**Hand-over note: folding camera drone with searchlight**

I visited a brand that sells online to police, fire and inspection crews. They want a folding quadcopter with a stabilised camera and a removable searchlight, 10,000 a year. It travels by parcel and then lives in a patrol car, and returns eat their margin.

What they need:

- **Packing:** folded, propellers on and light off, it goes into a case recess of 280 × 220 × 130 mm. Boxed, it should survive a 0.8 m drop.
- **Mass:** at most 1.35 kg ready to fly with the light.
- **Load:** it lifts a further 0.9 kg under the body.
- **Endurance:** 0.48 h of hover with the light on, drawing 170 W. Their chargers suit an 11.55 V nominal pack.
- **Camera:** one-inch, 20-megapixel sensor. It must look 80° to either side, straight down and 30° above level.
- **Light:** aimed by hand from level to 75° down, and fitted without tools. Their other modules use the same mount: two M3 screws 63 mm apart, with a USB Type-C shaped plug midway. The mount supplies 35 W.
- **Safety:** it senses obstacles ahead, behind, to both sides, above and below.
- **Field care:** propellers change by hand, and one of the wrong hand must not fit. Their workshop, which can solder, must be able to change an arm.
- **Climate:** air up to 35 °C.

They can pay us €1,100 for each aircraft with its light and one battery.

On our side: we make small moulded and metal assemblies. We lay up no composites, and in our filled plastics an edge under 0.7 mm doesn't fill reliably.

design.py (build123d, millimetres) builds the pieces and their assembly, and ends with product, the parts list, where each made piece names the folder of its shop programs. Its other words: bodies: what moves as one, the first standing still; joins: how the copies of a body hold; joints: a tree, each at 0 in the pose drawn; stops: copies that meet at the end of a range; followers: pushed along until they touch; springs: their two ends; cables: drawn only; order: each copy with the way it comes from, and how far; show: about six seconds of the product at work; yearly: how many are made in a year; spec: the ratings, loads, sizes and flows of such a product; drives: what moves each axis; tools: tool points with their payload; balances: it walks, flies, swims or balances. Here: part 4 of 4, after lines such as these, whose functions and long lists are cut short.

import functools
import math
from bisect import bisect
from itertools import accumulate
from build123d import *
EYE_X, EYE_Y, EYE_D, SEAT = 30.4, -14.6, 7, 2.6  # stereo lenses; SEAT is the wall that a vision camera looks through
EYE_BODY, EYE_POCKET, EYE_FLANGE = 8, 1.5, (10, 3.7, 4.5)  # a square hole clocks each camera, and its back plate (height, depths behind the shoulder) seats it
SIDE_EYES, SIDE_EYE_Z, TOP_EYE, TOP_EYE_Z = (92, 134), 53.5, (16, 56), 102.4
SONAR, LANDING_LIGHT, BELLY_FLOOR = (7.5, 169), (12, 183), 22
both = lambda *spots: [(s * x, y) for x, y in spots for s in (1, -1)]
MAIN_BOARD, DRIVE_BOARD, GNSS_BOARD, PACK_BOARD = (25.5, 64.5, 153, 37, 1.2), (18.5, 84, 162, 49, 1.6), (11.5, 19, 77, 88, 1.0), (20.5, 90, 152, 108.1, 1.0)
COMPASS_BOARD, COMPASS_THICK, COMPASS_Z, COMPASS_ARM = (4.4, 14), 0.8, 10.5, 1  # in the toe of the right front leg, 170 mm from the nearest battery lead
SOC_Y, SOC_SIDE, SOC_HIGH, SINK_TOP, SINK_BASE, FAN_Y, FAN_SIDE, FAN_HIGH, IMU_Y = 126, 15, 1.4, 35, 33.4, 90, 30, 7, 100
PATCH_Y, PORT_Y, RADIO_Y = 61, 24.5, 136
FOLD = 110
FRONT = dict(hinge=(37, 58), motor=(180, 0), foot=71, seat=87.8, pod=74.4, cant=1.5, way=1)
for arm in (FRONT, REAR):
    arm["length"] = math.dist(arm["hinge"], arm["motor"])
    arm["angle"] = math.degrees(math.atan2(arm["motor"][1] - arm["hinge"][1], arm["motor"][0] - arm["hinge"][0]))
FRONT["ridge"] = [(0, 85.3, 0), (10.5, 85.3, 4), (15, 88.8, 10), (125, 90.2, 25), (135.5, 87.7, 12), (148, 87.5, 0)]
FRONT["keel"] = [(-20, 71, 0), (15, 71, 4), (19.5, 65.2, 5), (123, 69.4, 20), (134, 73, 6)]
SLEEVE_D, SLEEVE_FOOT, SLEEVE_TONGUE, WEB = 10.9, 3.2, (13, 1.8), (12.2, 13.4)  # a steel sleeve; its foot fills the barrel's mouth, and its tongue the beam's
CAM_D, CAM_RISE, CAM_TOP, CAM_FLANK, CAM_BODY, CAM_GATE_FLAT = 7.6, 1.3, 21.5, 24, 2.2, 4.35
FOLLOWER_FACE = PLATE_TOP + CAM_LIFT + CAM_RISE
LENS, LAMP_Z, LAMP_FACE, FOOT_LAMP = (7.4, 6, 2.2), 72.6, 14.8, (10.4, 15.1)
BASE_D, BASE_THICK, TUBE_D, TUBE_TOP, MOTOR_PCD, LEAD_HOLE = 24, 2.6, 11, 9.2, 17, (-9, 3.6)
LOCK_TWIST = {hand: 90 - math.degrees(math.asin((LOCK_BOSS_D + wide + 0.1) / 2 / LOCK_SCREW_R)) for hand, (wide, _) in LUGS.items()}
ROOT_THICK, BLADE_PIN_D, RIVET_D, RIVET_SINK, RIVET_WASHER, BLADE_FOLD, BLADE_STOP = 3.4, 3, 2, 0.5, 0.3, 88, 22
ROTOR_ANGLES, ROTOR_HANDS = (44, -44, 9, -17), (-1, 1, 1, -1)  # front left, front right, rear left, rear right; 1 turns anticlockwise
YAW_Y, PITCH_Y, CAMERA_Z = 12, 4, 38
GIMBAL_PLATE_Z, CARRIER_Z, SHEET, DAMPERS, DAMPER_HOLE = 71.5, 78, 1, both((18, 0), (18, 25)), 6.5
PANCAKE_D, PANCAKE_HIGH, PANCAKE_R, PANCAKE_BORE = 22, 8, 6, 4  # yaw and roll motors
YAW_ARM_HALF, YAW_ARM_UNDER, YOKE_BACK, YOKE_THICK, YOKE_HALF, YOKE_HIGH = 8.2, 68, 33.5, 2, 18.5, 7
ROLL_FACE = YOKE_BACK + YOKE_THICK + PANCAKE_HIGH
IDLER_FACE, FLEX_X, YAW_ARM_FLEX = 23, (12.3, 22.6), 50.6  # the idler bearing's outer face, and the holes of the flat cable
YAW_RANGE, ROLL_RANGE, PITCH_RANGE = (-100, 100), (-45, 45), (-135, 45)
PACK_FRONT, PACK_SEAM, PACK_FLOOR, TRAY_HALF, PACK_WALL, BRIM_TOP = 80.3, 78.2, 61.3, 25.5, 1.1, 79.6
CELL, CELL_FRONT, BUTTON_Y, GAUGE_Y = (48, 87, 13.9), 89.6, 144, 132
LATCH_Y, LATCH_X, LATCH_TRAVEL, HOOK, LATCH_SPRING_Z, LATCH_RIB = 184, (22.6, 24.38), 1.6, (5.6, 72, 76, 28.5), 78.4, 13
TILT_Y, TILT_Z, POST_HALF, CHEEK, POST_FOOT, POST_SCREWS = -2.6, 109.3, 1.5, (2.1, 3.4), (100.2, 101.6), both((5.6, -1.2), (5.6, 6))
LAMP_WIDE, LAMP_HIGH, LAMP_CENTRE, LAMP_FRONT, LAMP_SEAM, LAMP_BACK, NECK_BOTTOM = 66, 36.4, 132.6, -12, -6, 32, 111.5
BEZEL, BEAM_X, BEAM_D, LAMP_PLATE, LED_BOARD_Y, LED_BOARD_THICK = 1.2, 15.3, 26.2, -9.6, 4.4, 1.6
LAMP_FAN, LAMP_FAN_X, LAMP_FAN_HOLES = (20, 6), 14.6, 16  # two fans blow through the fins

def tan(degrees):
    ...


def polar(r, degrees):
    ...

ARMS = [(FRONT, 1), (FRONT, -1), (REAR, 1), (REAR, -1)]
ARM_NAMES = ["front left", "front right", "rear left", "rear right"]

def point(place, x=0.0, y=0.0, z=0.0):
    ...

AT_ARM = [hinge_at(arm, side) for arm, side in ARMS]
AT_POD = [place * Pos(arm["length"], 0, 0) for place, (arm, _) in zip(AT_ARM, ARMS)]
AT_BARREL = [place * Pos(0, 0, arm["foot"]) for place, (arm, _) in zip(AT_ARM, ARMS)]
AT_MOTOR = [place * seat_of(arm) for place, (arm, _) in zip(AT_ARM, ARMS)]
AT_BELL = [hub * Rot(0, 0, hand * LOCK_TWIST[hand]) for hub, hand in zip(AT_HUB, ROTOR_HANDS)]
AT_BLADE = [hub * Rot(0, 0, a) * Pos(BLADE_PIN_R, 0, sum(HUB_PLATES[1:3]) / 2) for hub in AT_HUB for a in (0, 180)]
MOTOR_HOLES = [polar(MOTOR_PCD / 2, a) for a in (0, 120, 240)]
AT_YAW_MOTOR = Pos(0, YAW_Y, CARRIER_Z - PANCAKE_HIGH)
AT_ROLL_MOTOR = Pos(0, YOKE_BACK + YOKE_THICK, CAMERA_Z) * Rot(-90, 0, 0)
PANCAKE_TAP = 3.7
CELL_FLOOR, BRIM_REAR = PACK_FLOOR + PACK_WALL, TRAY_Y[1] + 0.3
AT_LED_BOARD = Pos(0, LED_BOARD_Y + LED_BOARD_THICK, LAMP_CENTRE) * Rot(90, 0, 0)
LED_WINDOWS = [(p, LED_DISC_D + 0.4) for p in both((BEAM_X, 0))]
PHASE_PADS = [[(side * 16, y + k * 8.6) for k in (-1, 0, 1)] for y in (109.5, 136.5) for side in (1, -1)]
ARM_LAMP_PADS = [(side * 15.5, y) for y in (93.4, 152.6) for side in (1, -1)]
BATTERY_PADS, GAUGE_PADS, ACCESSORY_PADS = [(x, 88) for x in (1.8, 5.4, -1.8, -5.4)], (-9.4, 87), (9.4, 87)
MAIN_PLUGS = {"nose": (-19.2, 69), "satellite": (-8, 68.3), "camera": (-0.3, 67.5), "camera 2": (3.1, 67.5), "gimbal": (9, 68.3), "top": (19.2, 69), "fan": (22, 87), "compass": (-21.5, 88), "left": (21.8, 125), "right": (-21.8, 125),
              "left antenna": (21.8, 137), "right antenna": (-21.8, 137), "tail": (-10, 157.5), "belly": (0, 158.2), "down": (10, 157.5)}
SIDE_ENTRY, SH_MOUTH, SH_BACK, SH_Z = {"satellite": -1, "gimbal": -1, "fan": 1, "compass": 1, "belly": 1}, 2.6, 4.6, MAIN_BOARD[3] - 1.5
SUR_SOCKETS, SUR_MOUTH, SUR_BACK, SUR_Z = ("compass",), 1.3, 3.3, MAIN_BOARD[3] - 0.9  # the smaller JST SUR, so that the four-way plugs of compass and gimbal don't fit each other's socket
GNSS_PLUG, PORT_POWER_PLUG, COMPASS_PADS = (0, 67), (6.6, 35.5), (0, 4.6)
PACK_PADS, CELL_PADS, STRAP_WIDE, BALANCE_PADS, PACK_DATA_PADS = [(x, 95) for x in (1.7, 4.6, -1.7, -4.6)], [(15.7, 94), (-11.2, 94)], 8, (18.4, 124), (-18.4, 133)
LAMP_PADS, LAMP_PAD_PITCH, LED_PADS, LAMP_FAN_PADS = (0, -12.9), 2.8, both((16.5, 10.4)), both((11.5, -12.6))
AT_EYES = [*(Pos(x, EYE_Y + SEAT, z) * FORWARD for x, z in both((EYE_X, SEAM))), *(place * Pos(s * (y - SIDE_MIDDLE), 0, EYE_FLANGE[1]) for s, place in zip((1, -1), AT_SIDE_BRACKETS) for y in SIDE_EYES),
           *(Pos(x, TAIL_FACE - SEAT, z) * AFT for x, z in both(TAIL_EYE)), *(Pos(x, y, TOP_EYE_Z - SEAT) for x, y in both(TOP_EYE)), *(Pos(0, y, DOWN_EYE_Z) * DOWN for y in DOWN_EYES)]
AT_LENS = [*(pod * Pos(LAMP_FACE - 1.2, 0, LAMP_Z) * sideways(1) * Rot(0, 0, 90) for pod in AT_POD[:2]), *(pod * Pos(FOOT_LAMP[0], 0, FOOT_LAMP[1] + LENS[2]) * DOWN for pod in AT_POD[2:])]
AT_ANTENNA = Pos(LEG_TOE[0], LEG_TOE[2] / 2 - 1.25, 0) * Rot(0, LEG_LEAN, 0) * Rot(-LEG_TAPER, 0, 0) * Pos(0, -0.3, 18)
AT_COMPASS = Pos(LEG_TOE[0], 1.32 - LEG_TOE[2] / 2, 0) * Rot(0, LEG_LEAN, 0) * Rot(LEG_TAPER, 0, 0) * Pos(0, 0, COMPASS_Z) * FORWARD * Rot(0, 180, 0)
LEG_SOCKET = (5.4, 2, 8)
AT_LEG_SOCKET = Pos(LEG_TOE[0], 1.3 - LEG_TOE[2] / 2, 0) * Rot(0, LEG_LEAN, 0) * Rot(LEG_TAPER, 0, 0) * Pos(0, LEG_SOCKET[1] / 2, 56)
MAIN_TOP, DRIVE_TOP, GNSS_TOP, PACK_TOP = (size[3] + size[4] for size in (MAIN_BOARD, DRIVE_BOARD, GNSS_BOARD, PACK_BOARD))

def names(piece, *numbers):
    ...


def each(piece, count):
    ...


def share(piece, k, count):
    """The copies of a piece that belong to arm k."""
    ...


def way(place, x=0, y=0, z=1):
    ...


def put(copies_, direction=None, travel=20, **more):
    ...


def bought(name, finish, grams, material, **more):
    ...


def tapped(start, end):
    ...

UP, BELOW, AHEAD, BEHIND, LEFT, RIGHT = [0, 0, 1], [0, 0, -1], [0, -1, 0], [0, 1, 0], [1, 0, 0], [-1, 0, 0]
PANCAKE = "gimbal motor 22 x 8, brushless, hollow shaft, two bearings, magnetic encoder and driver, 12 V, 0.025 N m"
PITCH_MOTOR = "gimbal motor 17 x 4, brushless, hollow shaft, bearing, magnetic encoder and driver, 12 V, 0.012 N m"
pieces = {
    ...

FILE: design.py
    "Gimbal motor rotor": bought(PANCAKE, "#4a4548 paint", 5.5, "aluminium and neodymium", threads=tapped(0, PANCAKE_TAP)),
    "Pitch motor stator": bought(PITCH_MOTOR, "#262425 anodised", 3, "aluminium, steel and copper"),
    "Pitch motor rotor": bought(PITCH_MOTOR, "steel", 2.8, "steel and neodymium"),
    "Camera module": bought("camera module, 1 inch 20 MP sensor, 82 degree lens with f/2.8-f/11 iris, gyro and accelerometer, four MIPI lanes on two 14-way flat cables with bare 3 mm tails, 5 V 2 W", "#2b2b2e plastic", 36, "glass, aluminium and plastic"),
    "Filter glass": bought("optical window 22 x 1, coated", "clear", 1, "glass"),
    "Lamp glass": bought("cover glass 26.1 x 0.8", "clear", 1.1, "glass"),
    "Vision camera": bought("vision camera module 8 x 8, global shutter, 3.3 V 0.1 W", "#232326 plastic", 0.7, "plastic and glass"),
    "Sonar": bought("ultrasonic range sensor 10 mm with driver, 40 kHz, 5 V", "dark grey plastic", 1.2, "aluminium and ceramic"),
    "Landing light": bought("LED landing light 6 mm with lens and resistor, 5 V 0.5 W", "#f0f0ee plastic", 0.3, "plastic"),
    "Arm lamp": bought("LED module 5 x 3.6 with resistor, 5 V 0.2 W", "white plastic", 0.1, "plastic"),
    "Leg antenna": bought("printed dipole antenna 2.4 and 5.8 GHz, 46 x 4, with a U.FL socket at its top", "green plastic", 0.4, "FR4"),
    "Patch antenna": bought("ceramic GNSS patch antenna 18 x 18 x 4", "#d9b48f plastic", 6, "ceramic"),
    "Processor": bought("vision and flight processor with stacked memory and regulators, BGA 15 x 15, 3.7 V 5 W", "black plastic", 0.9, "silicon and epoxy"),
    "Radio module": bought("2.4 and 5.8 GHz radio module in a shield can, 3.3 V 2 W", "nickel", 2.8, "FR4 and nickel silver"),
    "Inertial module": bought("inertial module with barometer on soft mounts, 3.3 V", "aluminium", 6, "aluminium and silicone"),
    "Blower": bought("blower fan 30 x 30 x 7, 5 V 0.6 W", "black plastic", 7, "PBT"),
    "USB socket": bought("USB Type-C receptacle", "stainless steel", 0.8, "stainless steel"),
    "Card socket": bought("microSD card socket", "stainless steel", 0.6, "stainless steel"),
    "Port socket": bought("accessory socket, upright, USB Type-C shell, 20 V 5 A", "stainless steel", 0.8, "stainless steel"),
    "Port plug": bought("floating accessory plug with a 10 k code resistor, USB Type-C shell, 20 V 5 A", "black plastic", 1.2, "plastic and steel"),
    "Battery plug": bought("battery blade connector, 10 way, 60 A, with ears", "black plastic", 6, "PA9T and copper"),
    "Battery socket": bought("battery blade receptacle, 10 way, 60 A, with shoulders", "black plastic", 5, "PA9T and copper"),
    "Cell": bought("lithium polymer pouch cell 3.85 V 8500 mAh, 13.9 x 48 x 87, with thermistor", "aluminium", 127, "lithium polymer"),
    "Power button": bought("sealed tactile switch 5.2 x 5.2 x 1.5, 50 mA", "dark grey plastic", 0.1, "plastic"),
    "LED": bought("white power LED 5 x 5 on a 14 mm copper-core disc, 3.2 V 3.8 A", "#f2e24a plastic", 2.3, "copper"),
}
pieces["Motor base"]["threads"] = [{"male": False, "d": 2, "pitch": 0.4, "from": [x, y, -BASE_THICK], "to": [x, y, 0]} for x, y in MOTOR_HOLES]

bodies, joins, joints, stops, followers, springs, drives, arm_steps, propeller_steps = {"frame": ["Middle frame-1"]}, [], [], [], [], [], [], [], []
HAND_NAMES = {1: "CCW", -1: "CW"}
BLADES = [f"Blade {HAND_NAMES[hand]}-{2 * ROTOR_HANDS[:k].count(hand) + n}" for k, hand in enumerate(ROTOR_HANDS) for n in (1, 2)]
STOWED = []
for k, ((arm, side), name) in enumerate(zip(ARMS, ARM_NAMES)):
    n, front, hand, axis = k + 1, arm is FRONT, ROTOR_HANDS[k], way(AT_MOTOR[k])
    under = [-v for v in axis]
    shell, keel, leg = (f"{piece}-{k % 2 + 1}" for piece in (("Front arm", "Front keel", "Front leg") if front else ("Rear arm", "Rear keel", "Rear foot")))
    of = lambda *kinds: [f"{kind}-{n}" for kind in kinds]
    outer, inner, blades = share("Bearing outer ring", k, 2), share("Bearing inner ring", k, 2), BLADES[2 * k:2 * k + 2]
    lock, hub = (f"{piece} {HAND_NAMES[hand]}-{ROTOR_HANDS[:n].count(hand)}" for piece in ("Lock ring", "Propeller hub"))
    rivets, washers = share("Blade rivet", k, 2), share("Rivet washer", k, 2)
    in_leg = {**({"Compass board-1": way(AT_POD[k] * AT_COMPASS, 0, 1, 0)} if k == COMPASS_ARM else {}), **({f"Leg antenna-{n}": way(AT_POD[k] * AT_ANTENNA), f"Leg socket-{n}": way(AT_POD[k] * AT_LEG_SOCKET)} if front else {})}
    bodies[f"{name} arm"] = [shell, keel, leg, *in_leg, *outer, *share("Leg screw", k, 2), *share("Motor screw", k, 3), *of("Lamp lens", "Arm lamp", "Hinge sleeve", "Hinge shim", "Fold spring", "Motor base", "Bearing spacer", "Stator", "Winding")]
    bodies[f"{name} cam"] = of("Sliding cam")
    bodies[f"{name} rotor"] = [lock, hub, *inner, *rivets, *washers, *share("Lock screw", k, 2), *of("Motor bell", "Magnet ring", "Motor shaft", "Inner spacer", "Shaft shim", "Shaft clip", "Propeller spring", "Plunger", "Hub cap")]
    joins += [[keel, shell, "glue"], [*of("Hinge sleeve"), shell, "glue"], [*of("Lamp lens"), leg, "glue"], [*of("Arm lamp", "Lamp lens"), "glue"], *([a, leg, "glue"] for a in in_leg), [*of("Hinge pin", "Cam flange"), "press"],
              [*of("Stator", "Motor base"), "glue"], *([r, *of("Motor base"), "press"] for r in outer), [*of("Magnet ring", "Motor bell"), "glue"], [*of("Motor shaft", "Motor bell"), "press"],
              *([rivet, washer, "stake"] for rivet, washer in zip(rivets, washers)),
              [hub, lock, "snap"]]  # pushed down against its spring and twisted, the hub's lugs rise behind the catches; nothing bends
    # Stowed, both blades lie back along the arm, a little to its outer side.
    stow_way = AT_ARM[k].orientation.Z + 180 + side * arm["way"] * 17
    stowed = {f"{name} rotor": round((stow_way - 90 - ROTOR_ANGLES[k] + 90) % 360 - 90, 1), f"{name} blade 1": BLADE_FOLD, f"{name} blade 2": -BLADE_FOLD}
    STOWED.append(stowed)
    first = {**STOWED[k], **({} if not front else {f"{ARM_NAMES[k + 2]} fold": FOLD})}
    joints += [{"name": f"{name} fold", "type": "hinge", "on": "frame", "moves": f"{name} arm", "at": point(AT_BARREL[k]), "axis": [0, 0, side * arm["way"]], "range": [0, FOLD], "after": first, "lifted": True, "holds_by": of("Sliding cam", "Cam flange")},
               {"name": f"{name} cam", "type": "slide", "on": f"{name} arm", "moves": f"{name} cam", "at": point(AT_BARREL[k], z=FOLLOWER_FACE), "axis": UP, "range": [-0.2, 1]},
               {"name": f"{name} rotor", "type": "hinge", "on": f"{name} arm", "moves": f"{name} rotor", "at": point(AT_MOTOR[k]), "axis": axis}]
    for j, blade in enumerate(blades):
        bodies[f"{name} blade {j + 1}"] = [blade]
        joints.append({"name": f"{name} blade {j + 1}", "type": "hinge", "on": f"{name} rotor", "moves": f"{name} blade {j + 1}", "at": point(AT_BLADE[2 * k + j]), "axis": axis,
                       "range": [-BLADE_FOLD, BLADE_FOLD], "holds_by": "load"})  # flung straight when the rotor turns
        stops += [{"joint": f"{name} blade {j + 1}", "at": end, "between": [blade, hub]} for end in (-BLADE_FOLD, BLADE_FOLD)]
    stops += [{"joint": f"{name} fold", "at": end, "between": of("Hinge sleeve", "Cam flange")} for end in (0, FOLD)]  # they bear 2 N m, or 13 N at the rotor
    followers.append({"joint": f"{name} cam", "between": of("Sliding cam", "Cam flange"), "toward": -1})
    springs.append({"copy": f"Fold spring-{n}", "from": [f"{name} cam", point(AT_BARREL[k], z=FOLLOWER_FACE + CAM_BODY)], "to": [f"{name} arm", point(AT_BARREL[k], z=WEB[0])]})
    # 850 rpm/V gives 0.0112 N m an ampere: 8 A steady, 15 A peak; at 7,500 rpm the propeller takes 0.15 N m and lifts 9 N
    drives.append({"joint": f"{name} rotor", "by": of("Stator", "Magnet ring"), "rated": 0.09, "peak": 0.16, "speed": 45000})
    arm_steps += [
        {"group": f"{name} bell", "steps": [put(of("Motor bell")), put(of("Magnet ring"), under), put(of("Motor shaft"), under, 30), put(of("Propeller spring"), axis), put(of("Plunger"), axis),
                                           put(lock, axis), put(share("Lock screw", k, 2), axis)]},
        {"group": f"{name} motor", "steps": [put(of("Motor base")), put([outer[1], inner[1]], under), put(of("Bearing spacer", "Inner spacer"), under), put([outer[0], inner[0]], under), put(of("Stator", "Winding"), axis),
                                            put(f"@{name} bell", axis, 30), put(of("Shaft shim"), under), put(of("Shaft clip"), way(AT_BELL[k], -1, 0, 0))]},
        {"group": f"{name} lamp", "steps": [put(of("Lamp lens")), put(of("Arm lamp"), way(AT_LENS[k], z=-1))]},
        {"group": f"{name} leg", "steps": [put(leg), *(put(a, upward, 70) for a, upward in in_leg.items()), put(f"@{name} lamp", way(AT_LENS[k]))]},
        # All leads are plugged at the leg, laid in the open beam and led out of the empty barrel's window before sleeve and keel are bonded. They keep 25 mm of slack in the pod, so that a leg can be unplugged.
        {"group": f"{name} arm", "steps": [put(shell), put(f"@{name} motor", axis), put(share("Motor screw", k, 3), under), put(f"@{name} leg", BELOW), put(share("Leg screw", k, 2), BELOW), put(of("Hinge sleeve"), BELOW), put(keel, BELOW),
                                          put(of("Fold spring"), BELOW), put(of("Sliding cam"), BELOW), put(of("Cam flange"), BELOW), put(of("Hinge shim"), UP), put(of("Hinge pin"), UP, 25)]},
        put(f"@{name} arm", UP if front else BELOW, 40), put(share("Hinge screw", k, 2), UP if front else BELOW)]
    propeller_steps += [
        {"group": f"{name} propeller", "steps": [put(hub), put(blades, axis), put(of("Hub cap"), axis), put(washers, under), put(rivets, axis)]},
        put(f"@{name} propeller", axis, turn={"at": point(AT_MOTOR[k]), "axis": axis, "angle": hand * LOCK_TWIST[hand]})]
for k in (0, 1):
    next(j for j in joints if j["name"] == f"{ARM_NAMES[k]} fold")["after"].update(STOWED[k + 2])

bodies.update({
    "yaw arm": ["Yaw arm-1", "Yaw arm cover-1", "Yaw stop pin-1", *each("Cover screw", 2), *names("Cable bush", 2, 3, 5), "Gimbal motor rotor-1", "Gimbal motor stator-2", *each("Yaw screw", 4), *each("Roll screw", 4)],
    "yoke": ["Yoke-1", *names("Cable bush", 4, 6, 7), "Gimbal motor rotor-2", "Pitch motor stator-1", "Idler outer ring-1", *each("Yoke screw", 4), *each("Yoke cap", 2)],
    "camera": ["Camera shell-1", "Camera back-1", "Camera module-1", "Filter ring-1", "Filter glass-1", "Pitch motor rotor-1", "Trunnion-1", "Pitch stop pin-1", "Idler inner ring-1", "Idler shim-1", *each("Camera screw", 4)],
    "battery": ["Battery tray-1", "Battery lid-1", "Pack pad-1", "Socket pad-1", "Pack board-1", "Power button-1", "Key mat-1", "Battery socket-1", *each("Cell", 3), *each("Latch spring", 2)],
    "left latch": ["Left latch-1"], "right latch": ["Right latch-1"],
    "spotlight": ["Lamp rim-1", "Lamp shell-1", "Lamp bezel-1", "Lamp board-1", "Lamp sink-1", "Tilt fork-1", "Tilt pin-1", *(c for p in ("Lamp glass", "Reflector", "LED gasket", "LED", "Lamp fins", "Lamp fan", "Lamp screw", "Fork screw", "Tilt washer") for c in each(p, 2))]})
EYE_SEATS = [seat for seat in ("Nose bracket-1", *each("Side bracket", 2), "Tail bracket-1", "Upper shell-1", "Down bracket-1") for _ in (1, 2)]
joins += [
    *([eye, seat, "glue"] for eye, seat in zip(each("Vision camera", 12), EYE_SEATS)), ["Nose strip-1", "Middle frame-1", "glue"], ["Tail panel-1", "Middle frame-1", "glue"],
    *([c, host, how] for piece, host, how in (("Lens ring", "Nose strip-1", "glue"), ("Sonar", "Belly cover-1", "glue"), ("Landing light", "Belly cover-1", "glue"), ("Port insert", "Upper shell-1", "press"),
                                              ("Yoke cap", "Yoke-1", "glue"), ("Lamp glass", "Lamp rim-1", "glue"), ("LED", "Lamp sink-1", "glue"), ("Lamp fins", "Lamp sink-1", "glue"), ("Side bracket", "Middle frame-1", "glue"),
                                              ("Drive pad", "Drive sink-1", "glue"), ("Lamp fan", "Lamp shell-1", "glue")) for c in each(piece, 2)),  # the knurled inserts are melted in
    *([f"{piece}-1", "Main board-1", "solder"] for piece in ("Processor", "Inertial module", "Radio module", "USB socket", "Card socket", "Stacking header")), ["Stacking socket-1", "Drive board-1", "solder"], ["Thermal pad-1", "Heat sink-1", "glue"],
    ["Patch antenna-1", "Satellite board-1", "solder"], ["Port socket-1", "Satellite board-1", "solder"],
    *([damper, plate, "snap"] for damper in each("Damper", 4) for plate in ("Gimbal plate-1", "Gimbal carrier-1")),  # their soft heads are pulled through the holes
    ["Pitch motor stator-1", "Yoke-1", "glue"], ["Pitch motor rotor-1", "Camera shell-1", "glue"], ["Trunnion-1", "Camera shell-1", "glue"], ["Idler outer ring-1", "Yoke-1", "press"], ["Pitch stop pin-1", "Camera shell-1", "press"],
    ["Idler shim-1", "Camera shell-1", "glue"], ["Yaw stop pin-1", "Yaw arm-1", "press"],
    *([bush, host, "glue"] for bush, host in zip(each("Cable bush", 7), ("Gimbal carrier-1", "Yaw arm-1", "Yaw arm-1", "Yoke-1", "Yaw arm-1", "Yoke-1", "Yoke-1"))),
    ["Filter ring-1", "Camera shell-1", "glue"], ["Filter glass-1", "Filter ring-1", "glue"],
    ["Cell-1", "Battery tray-1", "glue"], ["Cell-2", "Cell-1", "glue"], ["Cell-3", "Cell-2", "glue"], ["Pack pad-1", "Cell-3", "glue"], ["Pack board-1", "Pack pad-1", "glue"],
    ["Power button-1", "Pack board-1", "solder"], ["Battery socket-1", "Battery tray-1", "glue"], ["Socket pad-1", "Battery tray-1", "glue"], ["Key mat-1", "Battery lid-1", "press"], ["Battery lid-1", "Battery tray-1", "glue"],
    *([knob, stud, "overmould"] for knob, stud in zip(each("Thumb knob", 2), each("Thumb stud", 2))), ["Port plug-1", "Saddle-1", "glue"], ["Tilt pin-1", "Tilt fork-1", "press"], ["Lamp bezel-1", "Lamp rim-1", "glue"]]
GIMBAL_CENTRE = [0, PITCH_Y, CAMERA_Z]
joints += [
    {"name": "gimbal yaw", "type": "hinge", "on": "frame", "moves": "yaw arm", "at": point(AT_YAW_MOTOR), "axis": UP, "range": list(YAW_RANGE)},
    {"name": "gimbal roll", "type": "hinge", "on": "yaw arm", "moves": "yoke", "at": point(AT_ROLL_MOTOR), "axis": BEHIND, "range": list(ROLL_RANGE)},
    {"name": "gimbal pitch", "type": "hinge", "on": "yoke", "moves": "camera", "at": GIMBAL_CENTRE, "axis": RIGHT, "range": list(PITCH_RANGE)},
    {"name": "spotlight tilt", "type": "hinge", "on": "frame", "moves": "spotlight", "at": [0, TILT_Y, TILT_Z], "axis": LEFT, "range": [0, 90], "holds_by": ["Tilt pin-1", "Tilt post-1"]},
    {"name": "battery", "type": "slide", "on": "frame", "moves": "battery", "at": [0, 138, PACK_FLOOR], "axis": BEHIND, "range": [0, 120], "comes_out": True, "after": {"left latch": LATCH_TRAVEL, "right latch": LATCH_TRAVEL},
     "holds_by": ["Left latch-1", "Middle frame-1"]},
    *({"name": f"{name} latch", "type": "slide", "on": "battery", "moves": f"{name} latch", "at": [s * LATCH_X[0], LATCH_Y, LATCH_SPRING_Z], "axis": [-s, 0, 0], "range": [0, LATCH_TRAVEL]} for name, s in (("left", 1), ("right", -1)))]
stops += [*({"joint": "gimbal yaw", "at": end, "between": ["Yaw stop pin-1", "Gimbal carrier-1"]} for end in YAW_RANGE),
          *({"joint": "gimbal roll", "at": end, "between": ["Yoke-1", "Yaw arm-1"]} for end in ROLL_RANGE), *({"joint": "gimbal pitch", "at": end, "between": ["Pitch stop pin-1", "Yoke-1"]} for end in PITCH_RANGE),
          *({"joint": "spotlight tilt", "at": end, "between": [piece, "Saddle-1"]} for end, piece in ((0, "Tilt fork-1"), (90, "Lamp rim-1"))), {"joint": "battery", "at": 0, "between": ["Battery tray-1", "Middle frame-1"]},
          *({"joint": f"{name} latch", "at": end, "between": [f"{name.title()} latch-1", "Battery tray-1"]} for name in ("left", "right") for end in (0, LATCH_TRAVEL))]
springs += [{"copy": f"Latch spring-{n}", "from": ["battery", [s * LATCH_RIB, LATCH_Y, LATCH_SPRING_Z]], "to": [f"{name} latch", [s * LATCH_X[0], LATCH_Y, LATCH_SPRING_Z]]} for n, name, s in ((1, "left", 1), (2, "right", -1))]
drives += [{"joint": "gimbal yaw", "by": ["Gimbal motor stator-1", "Gimbal motor rotor-1"], "rated": 0.015, "peak": 0.025, "speed": 200},
           {"joint": "gimbal roll", "by": ["Gimbal motor stator-2", "Gimbal motor rotor-2"], "rated": 0.015, "peak": 0.025, "speed": 200},
           {"joint": "gimbal pitch", "by": ["Pitch motor stator-1", "Pitch motor rotor-1"], "rated": 0.007, "peak": 0.012, "speed": 300}]

aircraft_steps = [
    *({"group": f"side eyes {n}", "steps": [put(f"Side bracket-{n}"), put(names("Vision camera", 2 * n + 1, 2 * n + 2), [-s, 0, 0])]} for n, s in ((1, 1), (2, -1))),
    put("Middle frame-1"), *(put(f"@side eyes {n}", path=[[-2.5 * s, 0, 0], [0, 0, -40]]) for n, s in ((1, 1), (2, -1))),
    # Battery, gauge and port leads are soldered to the drive board on a preheated bench fixture. As the board goes in, the plug at their end passes lengthwise through the deck's empty window.
    {"group": "drive sink", "steps": [put("Drive sink-1"), put(each("Drive pad", 2), BELOW)]},
    {"group": "drive board", "steps": [put("Drive board-1"), put("Stacking socket-1", BELOW), put("@drive sink", UP)]}, put("@drive board", BELOW, 40), put(each("Drive board screw", 4), BELOW, 40),
    put("Battery plug-1", UP), put(each("Plug screw", 2), UP),
    # Each arm's phase and lamp wires are soldered to lands on the drive board's underside, through the open belly; the board stays in for an arm's change too.
    *arm_steps,
    {"group": "main board", "steps": [put("Main board-1"), put("Processor-1", BELOW), put(["Inertial module-1", "Radio module-1", "USB socket-1", "Card socket-1", "Stacking header-1"], UP)]}, put("@main board", BELOW, 30),
    {"group": "cooler", "steps": [put("Heat sink-1"), put("Thermal pad-1", UP), put("Blower-1", BELOW), put(each("Blower screw", 2), BELOW)]}, put("@cooler", BELOW), put(each("Main board screw", 4), BELOW),
    {"group": "tail eyes", "steps": [put("Tail bracket-1"), put(names("Vision camera", 7, 8), AHEAD)]},
    {"group": "tail", "steps": [put("Tail panel-1"), put("@tail eyes", AHEAD), put(names("Bracket screw", 3, 4), AHEAD)]}, put("@tail", BEHIND),
    {"group": "gimbal mount", "steps": [put("Gimbal plate-1"), put(each("Damper", 4), UP), put("Gimbal carrier-1", UP), put("Cable bush-1", UP)]}, put("@gimbal mount", UP), put(each("Gimbal plate screw", 4), UP),
    {"group": "camera", "steps": [put("Camera shell-1"), put("Camera module-1", BEHIND, 40), put("Camera back-1", BEHIND), put(each("Camera screw", 4), BEHIND), put("Filter ring-1", AHEAD), put("Filter glass-1", AHEAD), put("Idler shim-1", RIGHT)]},
    {"group": "yaw arm", "steps": [put("Yaw arm-1"), put("Yaw stop pin-1", UP), put("Cable bush-2", UP), put(names("Cable bush", 3, 5), BEHIND), put(["Gimbal motor stator-1", "Gimbal motor rotor-1"], UP), put(each("Yaw screw", 4), BELOW)]},
    {"group": "gimbal", "steps": [put("Yoke-1"), put(names("Cable bush", 4, 6, 7), BEHIND), put(["Idler outer ring-1", "Idler inner ring-1"], RIGHT), put(["Gimbal motor stator-2", "Gimbal motor rotor-2"], BEHIND), put(each("Yoke screw", 4), AHEAD), put("@camera", path=[[0.35, 0, 0], [0, -50, 0]]),
                                 put("Pitch stop pin-1", RIGHT), put("Trunnion-1", RIGHT), put(["Pitch motor stator-1", "Pitch motor rotor-1"], LEFT),  # the pin is pressed against an anvil in the empty cup; the motor's shaft is bonded last, where it falls
                                 put("@yaw arm", BEHIND, 50), put(each("Roll screw", 4), BEHIND),
                                 # The flat cables are threaded from the camera outward with every turn of their way open; then the covers go on.
                                 put("Yoke cap-1", LEFT), put("Yoke cap-2", RIGHT), put("Yaw arm cover-1", path=[[0, -2.5, -2.5], [25, 0, 0]]), put(each("Cover screw", 2), BELOW)]},
    put("@gimbal", BELOW, 70), put(each("Carrier screw", 4), UP),
    {"group": "nose eyes", "steps": [put("Nose bracket-1"), put(names("Vision camera", 1, 2), BEHIND)]},
    {"group": "nose", "steps": [put("Nose strip-1"), put(each("Lens ring", 2), AHEAD), put("@nose eyes", BEHIND), put(names("Bracket screw", 1, 2), BEHIND)]}, put("@nose", UP),
    {"group": "satellite board", "steps": [put("Satellite board-1"), put(["Patch antenna-1", "Port socket-1"], UP)]},
    {"group": "upper shell", "steps": [put("Upper shell-1"), put(each("Port insert", 2), UP), put(names("Vision camera", 9, 10), BELOW, 30), put("@satellite board", BELOW, 30), put(each("Satellite board screw", 3), BELOW)]},
    put("Hinge bridge-1", UP), put("@upper shell", UP, 30), put(each("Shell screw", 4), BELOW, 25),
    # Every lead now hangs out of the open belly, and is plugged into the main board from below.
    {"group": "down eyes", "steps": [put("Down bracket-1"), put(names("Vision camera", 11, 12), UP)]},
    {"group": "belly", "steps": [put("Belly cover-1"), put([*each("Sonar", 2), *each("Landing light", 2)], UP), put("@down eyes", UP), put(each("Down bracket screw", 4), UP)]}, put("@belly", BELOW), put(each("Belly screw", 4), BELOW),
    *propeller_steps]
order = [
    {"group": "aircraft", "steps": aircraft_steps},
    {"group": "battery lid", "steps": [put("Battery lid-1"), put("Key mat-1", BELOW, 35)]},
    {"group": "pack board", "steps": [put("Pack board-1"), put("Power button-1", UP)]},
    *({"group": f"{name} latch", "steps": [put(f"{name.title()} latch-1"), put(f"Latch spring-{n}", inward)]} for n, name, inward in ((1, "left", RIGHT), (2, "right", LEFT))),
    {"group": "battery", "steps": [put("Battery tray-1"), put("Battery socket-1", UP), put("Socket pad-1", UP), *(put(cell, UP, 30) for cell in each("Cell", 3)), put("Pack pad-1", UP), put("@pack board", UP),
                                  put("@left latch", UP, 30), put("@right latch", UP, 30), put("@battery lid", UP, 35)]},
    # In use the pack slides into the bay, and the ramps on its hooks push the latches in
    put("@battery"), put("@aircraft", AHEAD, 125, aside={"Left latch-1": [-LATCH_TRAVEL, 0, 0], "Right latch-1": [LATCH_TRAVEL, 0, 0]}),
    {"group": "light engine", "steps": [put("Lamp sink-1"), put(each("Lamp fins", 2), BEHIND), put("Lamp board-1", AHEAD), put(each("LED", 2), AHEAD), put(each("LED gasket", 2), AHEAD)]},
    {"group": "lamp shell", "steps": [put("Lamp shell-1"), put(each("Lamp fan", 2), AHEAD, 40)]},
    {"group": "lamp", "steps": [put("Lamp rim-1"), put("Lamp bezel-1", AHEAD), put(each("Lamp glass", 2), AHEAD), put("Tilt fork-1", BEHIND), put(each("Fork screw", 2), BEHIND), put(each("Reflector", 2), BEHIND),
                               put("@light engine", BEHIND), put("@lamp shell", BEHIND, 35), put(each("Lamp screw", 2), BEHIND, 25)]},
    {"group": "spotlight", "steps": [put("Saddle-1"), put("Port plug-1", BELOW), put("Tilt post-1", path=[[0, 1.6, 0], [0, 0, -25]]), put(each("Post screw", 4), BELOW),
                                    put("Tilt washer-1", LEFT), put("Tilt washer-2", RIGHT), put("@lamp", UP), put("Tilt pin-1", LEFT)]},
    put("@spotlight", UP),
    *({"group": f"thumbscrew {n}", "steps": [put(f"Thumb stud-{n}"), put(f"Thumb knob-{n}", UP)]} for n in (1, 2)), put("@thumbscrew 1", UP, 15), put("@thumbscrew 2", UP, 15)]


def on(body, *corners, place=Location()):
    """Corners (x, y, z) or (x, y, z, radius) of a cable's way, which a body carries."""
    return [(body, Vector(point(place, *c[:3])), c[3:]) for c in corners]


def lead(d, colour, *corners):
    """A cable on straight legs, each corner rounded to 3.1 diameters unless it has a radius. Corners on no body only steer a loose bow."""
    legs = [(b[1] - a[1]).normalized() for a, b in zip(corners, corners[1:])]
    through = [(*corners[0][:2], legs[0])]
    for (body, spot, radius), u, v in zip(corners[1:], legs, legs[1:]):
        reach = max(3.1 * d, 0, *radius) * tan(u.get_angle(v) / 2)
        through += [(body, spot - u * reach, u), (body, spot + v * reach, v)] if reach > 0.05 else [(body, spot, u)]
    through.append((*corners[-1][:2], legs[-1]))
    return {"d": d, "finish": f"{colour} rubber", "through": [[body, [round(v, 2) for v in spot], [round(v, 3) for v in heading]] for body, spot, heading in through if body]}


def into(pad_, level, face):
    """The last two corners of a lead that comes square to a board."""
    return (*pad_, level), (*pad_, face)


LANE, TRUNK_Z, ANNULUS, UNDER_Z, SIDE_GAP, WINDOW_Y = 1.35, 44.6, 6.22, 31.8, 26.4, 57.5


def plugged(name, *corners):
    """Corners that lead on to a socket under the main board."""
    x, y = MAIN_PLUGS[name]
    if name in SIDE_ENTRY:
        mouth, back, level = (SUR_MOUTH, SUR_BACK, SUR_Z) if name in SUR_SOCKETS else (SH_MOUTH, SH_BACK, SH_Z)
        return *corners, *((x, y + SIDE_ENTRY[name] * out, level) for out in (back + 1, mouth))
    return *corners, *into((x, y), UNDER_Z, MAIN_BOARD[3])


def through_deck(x, top=76, level=UNDER_Z):
    return (x, WINDOW_Y, top), (x, WINDOW_Y, level)


def past_edge(side, y):
    return (side * SIDE_GAP, y, TRUNK_Z), (side * SIDE_GAP, y, UNDER_Z)


def service_loop(x, y=165.5, level=UNDER_Z):
    """Slack that lets the belly cover hang 45 mm off while its leads are plugged."""
    return (x, 178, 55), (x, y, 55), (x, y, level)


def along_arm(k, lane):
    """From the root of arm k round its hinge sleeve the way it folds, out of the window, through a slack bow and under the drive board."""
    (arm, side), body = ARMS[k], f"{ARM_NAMES[k]} arm"
    z, x, turn = arm["foot"] + 8.3 + lane * LANE, side * (11.5 - lane * LANE), side * arm["way"]
    barrel = on(body, (20, 2.1 * turn, z), (6.27, 2.1 * turn, z), (3, ANNULUS * turn, z, ANNULUS - 0.1), (-6.4, ANNULUS * turn, z), place=AT_ARM[k])
    if arm is FRONT:
        return barrel + on(None, (side * 27.5, 66.4, z), (side * 20.5, 52, z)) + on("frame", (x, 62, z), (x, 62, TRUNK_Z))
    return barrel + on(None, (side * 27.5, 157.4, z), (side * 19.5, 167, z + 2)) + on("frame", (x, 162, TRUNK_Z))


def arm_cables(k):
    (arm, side), body = ARMS[k], f"{ARM_NAMES[k]} arm"
    ahead, level = (-1 if arm is FRONT else 1), arm["pod"] + 4.6
    for lane, colour, pad_ in zip((-1, 0, 1), ("black", "grey", "white"), PHASE_PADS[k][::-ahead]):
        x, y = polar(0.8, 120 * lane)
        winding = on(body, (LEAD_HOLE[0] + x, y, 1), (LEAD_HOLE[0] + x, y, level - arm["seat"] + (lane - 0.5) * LANE), place=AT_MOTOR[k]) + on(body, (-24, y, level + lane * LANE), place=AT_POD[k])
        yield lead(1.3, colour, *winding, *along_arm(k, lane), *on("frame", (side * (11.5 - lane * LANE), pad_[1] + 8 * ahead, TRUNK_Z), *into(pad_, TRUNK_Z, DRIVE_BOARD[3])))
    socket = lambda x, z: point(AT_LEG_SOCKET, x, 0, z)
    lamp = [socket(1.3, LEG_SOCKET[2]), socket(1.3, 13), (2, -2, level - 1.6)] if arm is FRONT else [(FOOT_LAMP[0], 0, FOOT_LAMP[1] + LENS[2] + 1.2), (FOOT_LAMP[0], 0, level - 1.2)]
    yield lead(0.8, "red", *on(body, *lamp, (-9, -2.6, level - 1.4), (-24, -2.6, level - 1.4), place=AT_POD[k]), *along_arm(k, -1.8), *on("frame", *into(ARM_LAMP_PADS[k], TRUNK_Z, DRIVE_BOARD[3])))
    if arm is FRONT:
        yield lead(0.8, "red", *on(body, (LAMP_FACE - 2.4, 0, LAMP_Z - 1.65), (4.2, 0, LAMP_Z - 0.5), point(AT_LEG_SOCKET, 3.6, 3, 6), point(AT_LEG_SOCKET, 1.3, LEG_SOCKET[1] / 2, 2), place=AT_POD[k]))
        antenna = on(body, point(AT_ANTENNA, 0, -0.2, 46), (2, 2.6, level + 1), (-24, 2.6, level + 1), place=AT_POD[k])
        yield lead(0.8, "black", *antenna, *along_arm(k, 1.8), *on("frame", *plugged(f"{ARM_NAMES[k][6:]} antenna", (side * 9, 124, TRUNK_Z), *past_edge(side, 141))))
    if k == COMPASS_ARM:
        yield lead(0.6, "blue", *on(body, *(point(AT_COMPASS, COMPASS_PADS[0], y, COMPASS_THICK + 0.3) for y in (COMPASS_PADS[1], 14)), socket(-1.3, -6), socket(-1.3, 0), place=AT_POD[k]))
        compass = on(body, socket(-1.3, LEG_SOCKET[2]), socket(-1.3, 13), (0, -1, level - 2.6), (-24, -1, level - 2.6), place=AT_POD[k])
        yield lead(0.6, "blue", *compass, *along_arm(k, -2.35), *on("frame", *plugged("compass", (side * 14.67, 62, 31), (side * 17, 72, 31), (side * 17, 97, 31), (MAIN_PLUGS["compass"][0], 97, SUR_Z))))


def down_yaw_arm(x):
    return on("yaw arm", (x, YAW_Y, YAW_ARM_UNDER - 0.5), (x, 35.4, YAW_ARM_UNDER - 0.5), (x, 41.6, 55.5))


def round_yoke(side):
    inner, outer = YOKE_BACK - 0.5, YOKE_BACK + YOKE_THICK + 0.6
    return on("yoke", *((side * x, y, CAMERA_Z, *r) for x, y, *r in ((0, inner), (FLEX_X[0], inner), (FLEX_X[0], outer), (21.2, outer, 6), (21.4, 19), (FLEX_X[1], 16))))


def eye_flex(k, plug_, *corners):
    return lead(0.3, "orange", *on("frame", point(AT_EYES[k], z=-EYE_FLANGE[2]), point(AT_EYES[k], z=-6.3), *plugged(plug_, *corners)))

def cell_tab(x, cell, out=2.4):
    """A tab's root on a cell's front, and the corner ahead of it."""
    z = CELL_FLOOR + (cell + 0.5) * CELL[2]
    return (x, CELL_FRONT, z), (x, CELL_FRONT - out, z)


# Rails. Pack 11.55 V, 11 A in hover and 64 A peak: three cells in series by copper straps; the pack board's monitor, shunt and four MOSFETs switch the return and cut it on a fault.
#   A second protector watches each cell and cuts the charge by itself, and three 30 A fuses side by side guard the plus.
#   Its gauge bus leaves through two blocking transistors, which are off when the return is. Two 16 AWG wires a pole lead to the socket, and from the plug to the drive board.
#   A 4 A fuse there feeds the main board through the stacking connector. It makes 5 V 1.2 A (camera, fan, lamps), 3.3 V 1.3 A (radio, flight controller, vision cameras, compass) and 3.7 V 1.4 A (processor).
#   What leaves the main board on thin leads has a fast fuse of its own: gimbal 1 A, camera 0.75 A, satellite receiver 0.25 A.
#   The accessory port has a resettable 5 A fuse and a MOSFET of its own, and is dead until a module's resistor is sensed. Nothing else hangs on it.
# Rotors: one bridge of the drive board each, 8 A steady and held to 15 A by its shunt, by three 20 AWG wires. They have no brake or encoder: the bridges sense back-EMF and brake electrically.
# Gimbal motors: drivers and encoders of their own, on one flat cable of 11.55 V and a serial line that loops from yaw to roll to pitch. The flight controller steers them by the camera's gyro.
#   A loose bow over the carrier lets the twist of the yaw run out.
# Vision cameras: a flat cable each, one plug a pair, with a clock lane and a data lane for each camera. Sonars, landing lights, fan and arm lamps: the flight controller's pins and three MOSFETs.
# Satellite receiver: an eight-way lead with 11.55 V 30 mA from the main board. Compass: a four-way lead with 3.3 V 20 mA, on a plug series of its own. Antennas: a coaxial lead each. These and the front lamps' leads are plugged in the legs.
# Spotlight: 11.55 V 2.4 A from the port to two fans and a driver, which holds 3.8 A through two LEDs in series. 0.5 to 0.7 l/s through 200 cm2 of fins keep the sink 28 to 36 K above the air.
#   From 75 C a thermistor dims the LEDs, to half at 90 C; a thermostat stops the driver at 95 C.
# There is no stop button: the pack's power button, a stick command or stall detection cuts the rotors.
POLES, LED_PAD_R, LED_WIRE_Z, TAB_X = ("red", "red", "black", "black"), 6.8, LED_BOARD_THICK + 0.4, 19.5
cables = [
    *(cable for k in range(4) for cable in arm_cables(k)),
    *(lead(2.4, colour, *on("frame", (x, 72, 70.5), (x, 64.2, 70.5), (x, 64.2, 55), (x, y - 6, 55), (x, y, DRIVE_TOP))) for (x, y), colour in zip(BATTERY_PADS, POLES)),
    lead(0.8, "blue", *on("frame", (GAUGE_PADS[0], 72, 66), (GAUGE_PADS[0], 67, 66), (GAUGE_PADS[0], 67, 55), *into(GAUGE_PADS, 55, DRIVE_TOP))),
    *(lead(1.2, colour, *on("frame", *((x, PORT_POWER_PLUG[1] + s, GNSS_BOARD[3] - 0.9) for x in (PORT_POWER_PLUG[0] - 3, 19 - s)), (19 - s, 46, 83.4), (8.2 + 0.7 * s, 53, 83.4), (8.2 + 0.7 * s, 66.8, 83.4),
                           (8.2 + 0.7 * s, 66.8, 56.5 - 0.7 * s), *into((ACCESSORY_PADS[0], ACCESSORY_PADS[1] - 1.1 * s), 56.5 - 0.7 * s, DRIVE_TOP))) for s, colour in ((-1, "red"), (1, "black"))),
    lead(0.8, "grey", *on("frame", *plugged("satellite", (*GNSS_PLUG, GNSS_BOARD[3]), (*GNSS_PLUG, 78), *through_deck(-5.5, level=SH_Z)))),
    lead(0.8, "red", *on("frame", *plugged("fan", (FAN_SIDE / 2, FAN_Y + 8, UNDER_Z), (20.5, FAN_Y + 8, UNDER_Z), (MAIN_PLUGS["fan"][0], FAN_Y + 6, SH_Z)))),
    *(lead(0.8, "black", *on("frame", *plugged("belly", (x, y, BELLY_FLOOR + SEAT + deep), (x, y, 34), *service_loop(x / 6, 167.5, SH_Z)))) for spot, deep in ((SONAR, 4), (LANDING_LIGHT, 2)) for x, y in both(spot)),
    *(eye_flex(k, "nose", (26 * s, 2, 82), (26 * s, 34, 82), *through_deck(s / 2 - 7.5)) for k, s in ((0, 1), (1, -1))),
    *(eye_flex(k, name, (s * 19.8, SIDE_EYES[k % 2], TRUNK_Z), *past_edge(s, MAIN_PLUGS[name][1] + 4 * (-1) ** (k + 1))) for name, s, ks in (("left", 1, (2, 3)), ("right", -1, (4, 5))) for k in ks),
    *(eye_flex(k, "tail", (s - 10, 170, 46), (s - 10, 165.5, UNDER_Z)) for k, s in ((6, 1), (7, -1))),
    *(eye_flex(k, "top", (TOP_EYE[0] * s, 52, 90), (TOP_EYE[0] * s, 52, 84), *through_deck(s / 2 + 7.5, 74)) for k, s in ((8, 1), (9, -1))),
    eye_flex(10, "down", (12, 62, 31), (18.2, 70, 30.7), (18.2, 152, 30.7), (14, 178, 33), *service_loop(11)), eye_flex(11, "down", (4, 166, 33), (4, 178, 35), *service_loop(9)),
    lead(0.4, "orange", *on("frame", *plugged("camera", (0, YAW_Y, 83), (-9, 20, 83, 5), (-9, 30, 83, 5), (0, 40, 81.6), (0, 56.5, 81.6), (0, 56.5, 33.6), (0, 64, 33.6))[::-1]), *down_yaw_arm(0),
         *on("yaw arm", (0, 41.6, YAW_ARM_FLEX), (0, ROLL_FACE + 3.2, YAW_ARM_FLEX), (0, ROLL_FACE + 3.2, CAMERA_Z)), *round_yoke(-1),
         *on("yoke", (-FLEX_X[1], 12.4, CAMERA_Z), (-24.15, 10.4, CAMERA_Z), (-24.15, PITCH_Y, CAMERA_Z)), *on("camera", (-11.5, PITCH_Y, CAMERA_Z))),
    lead(0.4, "black", *on("frame", *plugged("gimbal", (0, YAW_Y + PANCAKE_D / 2, 77), *through_deck(5.5, 77, SH_Z)))),
    lead(0.4, "black", *on("frame", (1.75, YAW_Y, CARRIER_Z - 0.5)), *down_yaw_arm(1.2), *on("yaw arm", (1.2, 41.6, CAMERA_Z + PANCAKE_D / 2))),
    lead(0.4, "black", *on("yaw arm", (1.75, ROLL_FACE - 0.5, CAMERA_Z)), *round_yoke(1), *on("yoke", (FLEX_X[1], PITCH_Y + 8.72, CAMERA_Z))),
    *(lead(0.9, colour, *on("frame", (0.9 * k, PORT_Y - 3.3, 100.8), (0.9 * k, 18, 100.8), (7 + 0.9 * k, 13.4, 97), (0.9 * k, 8.8, 103.4), (0.9 * k, 0.2, 102.6)),
           *on("spotlight", (0.9 * k, 0.2, 116), (LAMP_PAD_PITCH * k, LED_BOARD_Y, LAMP_CENTRE + LAMP_PADS[1]))) for k, colour in ((-1, "red"), (0, "black"), (1, "white"))),  # the bow in the saddle pays out as the lamp tilts
    *(lead(0.8, colour, *on("spotlight", (x, LED_PAD_R, LED_WIRE_Z), (*pad_, LED_WIRE_Z), place=AT_LED_BOARD)) for ((x, _), _), pad_, colour in zip(LED_WINDOWS, LED_PADS, ("red", "black"))),
    lead(0.8, "grey", *on("spotlight", *((s * x, 0, z) for s in (1, -1) for x, z in ((BEAM_X - LED_PAD_R, LED_WIRE_Z), (4.5, 4.2))[::s]), place=AT_LED_BOARD)),
    *(lead(0.6, "red", *on("spotlight", *((s * 9.3, y, z) for y, z in ((-LAMP_FAN[0] / 2, -21), (-14, -21), (-16.3, -5), (-16.3, LED_WIRE_Z))), (*pad_, LED_WIRE_Z), place=AT_LED_BOARD)) for s, pad_ in zip((1, -1), LAMP_FAN_PADS)),
    *(lead(2.4, colour, *on("battery", (x, y, PACK_TOP + 1.2), (x, 83.3, PACK_TOP + 1.2), (x, 83.3, PACK_SEAM - 0.1))) for (x, y), colour in zip(PACK_PADS, POLES)),
    # Copper straps, 0.6 thick, lie flat on their lands.
    *(lead(0.6, colour, *on("battery", *cell_tab(s * TAB_X, cell, out), (s * TAB_X, CELL_FRONT - out, 102.4), (pad_[0], CELL_FRONT - out, 105.9), (pad_[0], CELL_FRONT - out, PACK_TOP + 0.3), (*pad_, PACK_TOP + 0.3)))
      for colour, s, cell, out, pad_ in (("red", 1, 2, 2.4, CELL_PADS[0]), ("black", -1, 0, 4, CELL_PADS[1]))),
    *(lead(0.6, "grey", *on("battery", *cell_tab(s * TAB_X, cell), *cell_tab(s * TAB_X, cell + 1)[::-1])) for s, cell in ((1, 0), (-1, 1))),
    *(lead(0.6, "blue", *on("battery", *start, (s * 21, 87, PACK_TOP - 1), (s * 21, pad_[1] - 9, PACK_TOP + 0.4), (pad_[0], pad_[1] - 4, PACK_TOP + 0.4), (*pad_, PACK_TOP + 0.3)))
      for s, start, pad_ in ((1, cell_tab(14.5, 1, 2), BALANCE_PADS), (-1, [(-13, 86.4, PACK_SEAM - 0.1)], PACK_DATA_PADS)))]

spin = lambda turns: {f"{name} rotor": 360 * turns * hand for name, hand in zip(ARM_NAMES, ROTOR_HANDS)}
folded = lambda ends, angle: {f"{name} fold": angle for name in ARM_NAMES if name.startswith(ends)}
stowed = {joint: value for pose in STOWED for joint, value in pose.items()}
show = [{"move": stowed, "seconds": 0.5}, {"move": folded("rear", FOLD), "seconds": 0.6}, {"move": folded("front", FOLD), "seconds": 0.6}, {"move": folded("front", 0), "seconds": 0.6}, {"move": folded("rear", 0), "seconds": 0.6},
        {"move": dict.fromkeys(stowed, 0), "seconds": 0.4}, {"light": True, "seconds": 0.2},
        {"move": {**spin(3), "gimbal yaw": 70, "gimbal pitch": -30, "spotlight tilt": 45}, "seconds": 1, "steady": True},
        {"move": {**spin(7), "gimbal yaw": -70, "gimbal pitch": -90, "gimbal roll": 20}, "seconds": 1.3, "steady": True},
        {"move": {**spin(10), "gimbal yaw": 0, "gimbal pitch": 15, "gimbal roll": -25, "spotlight tilt": 0}, "seconds": 1, "steady": True},
        {"move": {**spin(12), "gimbal pitch": 0, "gimbal roll": 0}, "seconds": 0.7, "steady": True}]

product = {
    "name": "Folding camera quadcopter with spotlight", "yearly": 10000, "pieces": pieces, "bodies": bodies, "joins": joins, "joints": joints, "stops": stops, "followers": followers, "springs": springs,
    "drives": drives, "balances": True, "cables": cables, "order": order, "show": show,
    "tools": [{"on": "Belly cover-1", "at": [0, 135, BELLY_FLOOR], "payload_kg": 0.9}],  # strapped under the belly, where the four rotors share it evenly; the port carries only its modules
    "spec": {"grams": 1253, "volts": 11.55, "watts": 170, "run_hours": 0.48,  # 1,176 g and the spotlight's 77 g; hovering with the lamp lit
             "loads": [{"on": cap, "newtons": 10, "way": UP} for cap in each("Hub cap", 4)]},  # full thrust
}
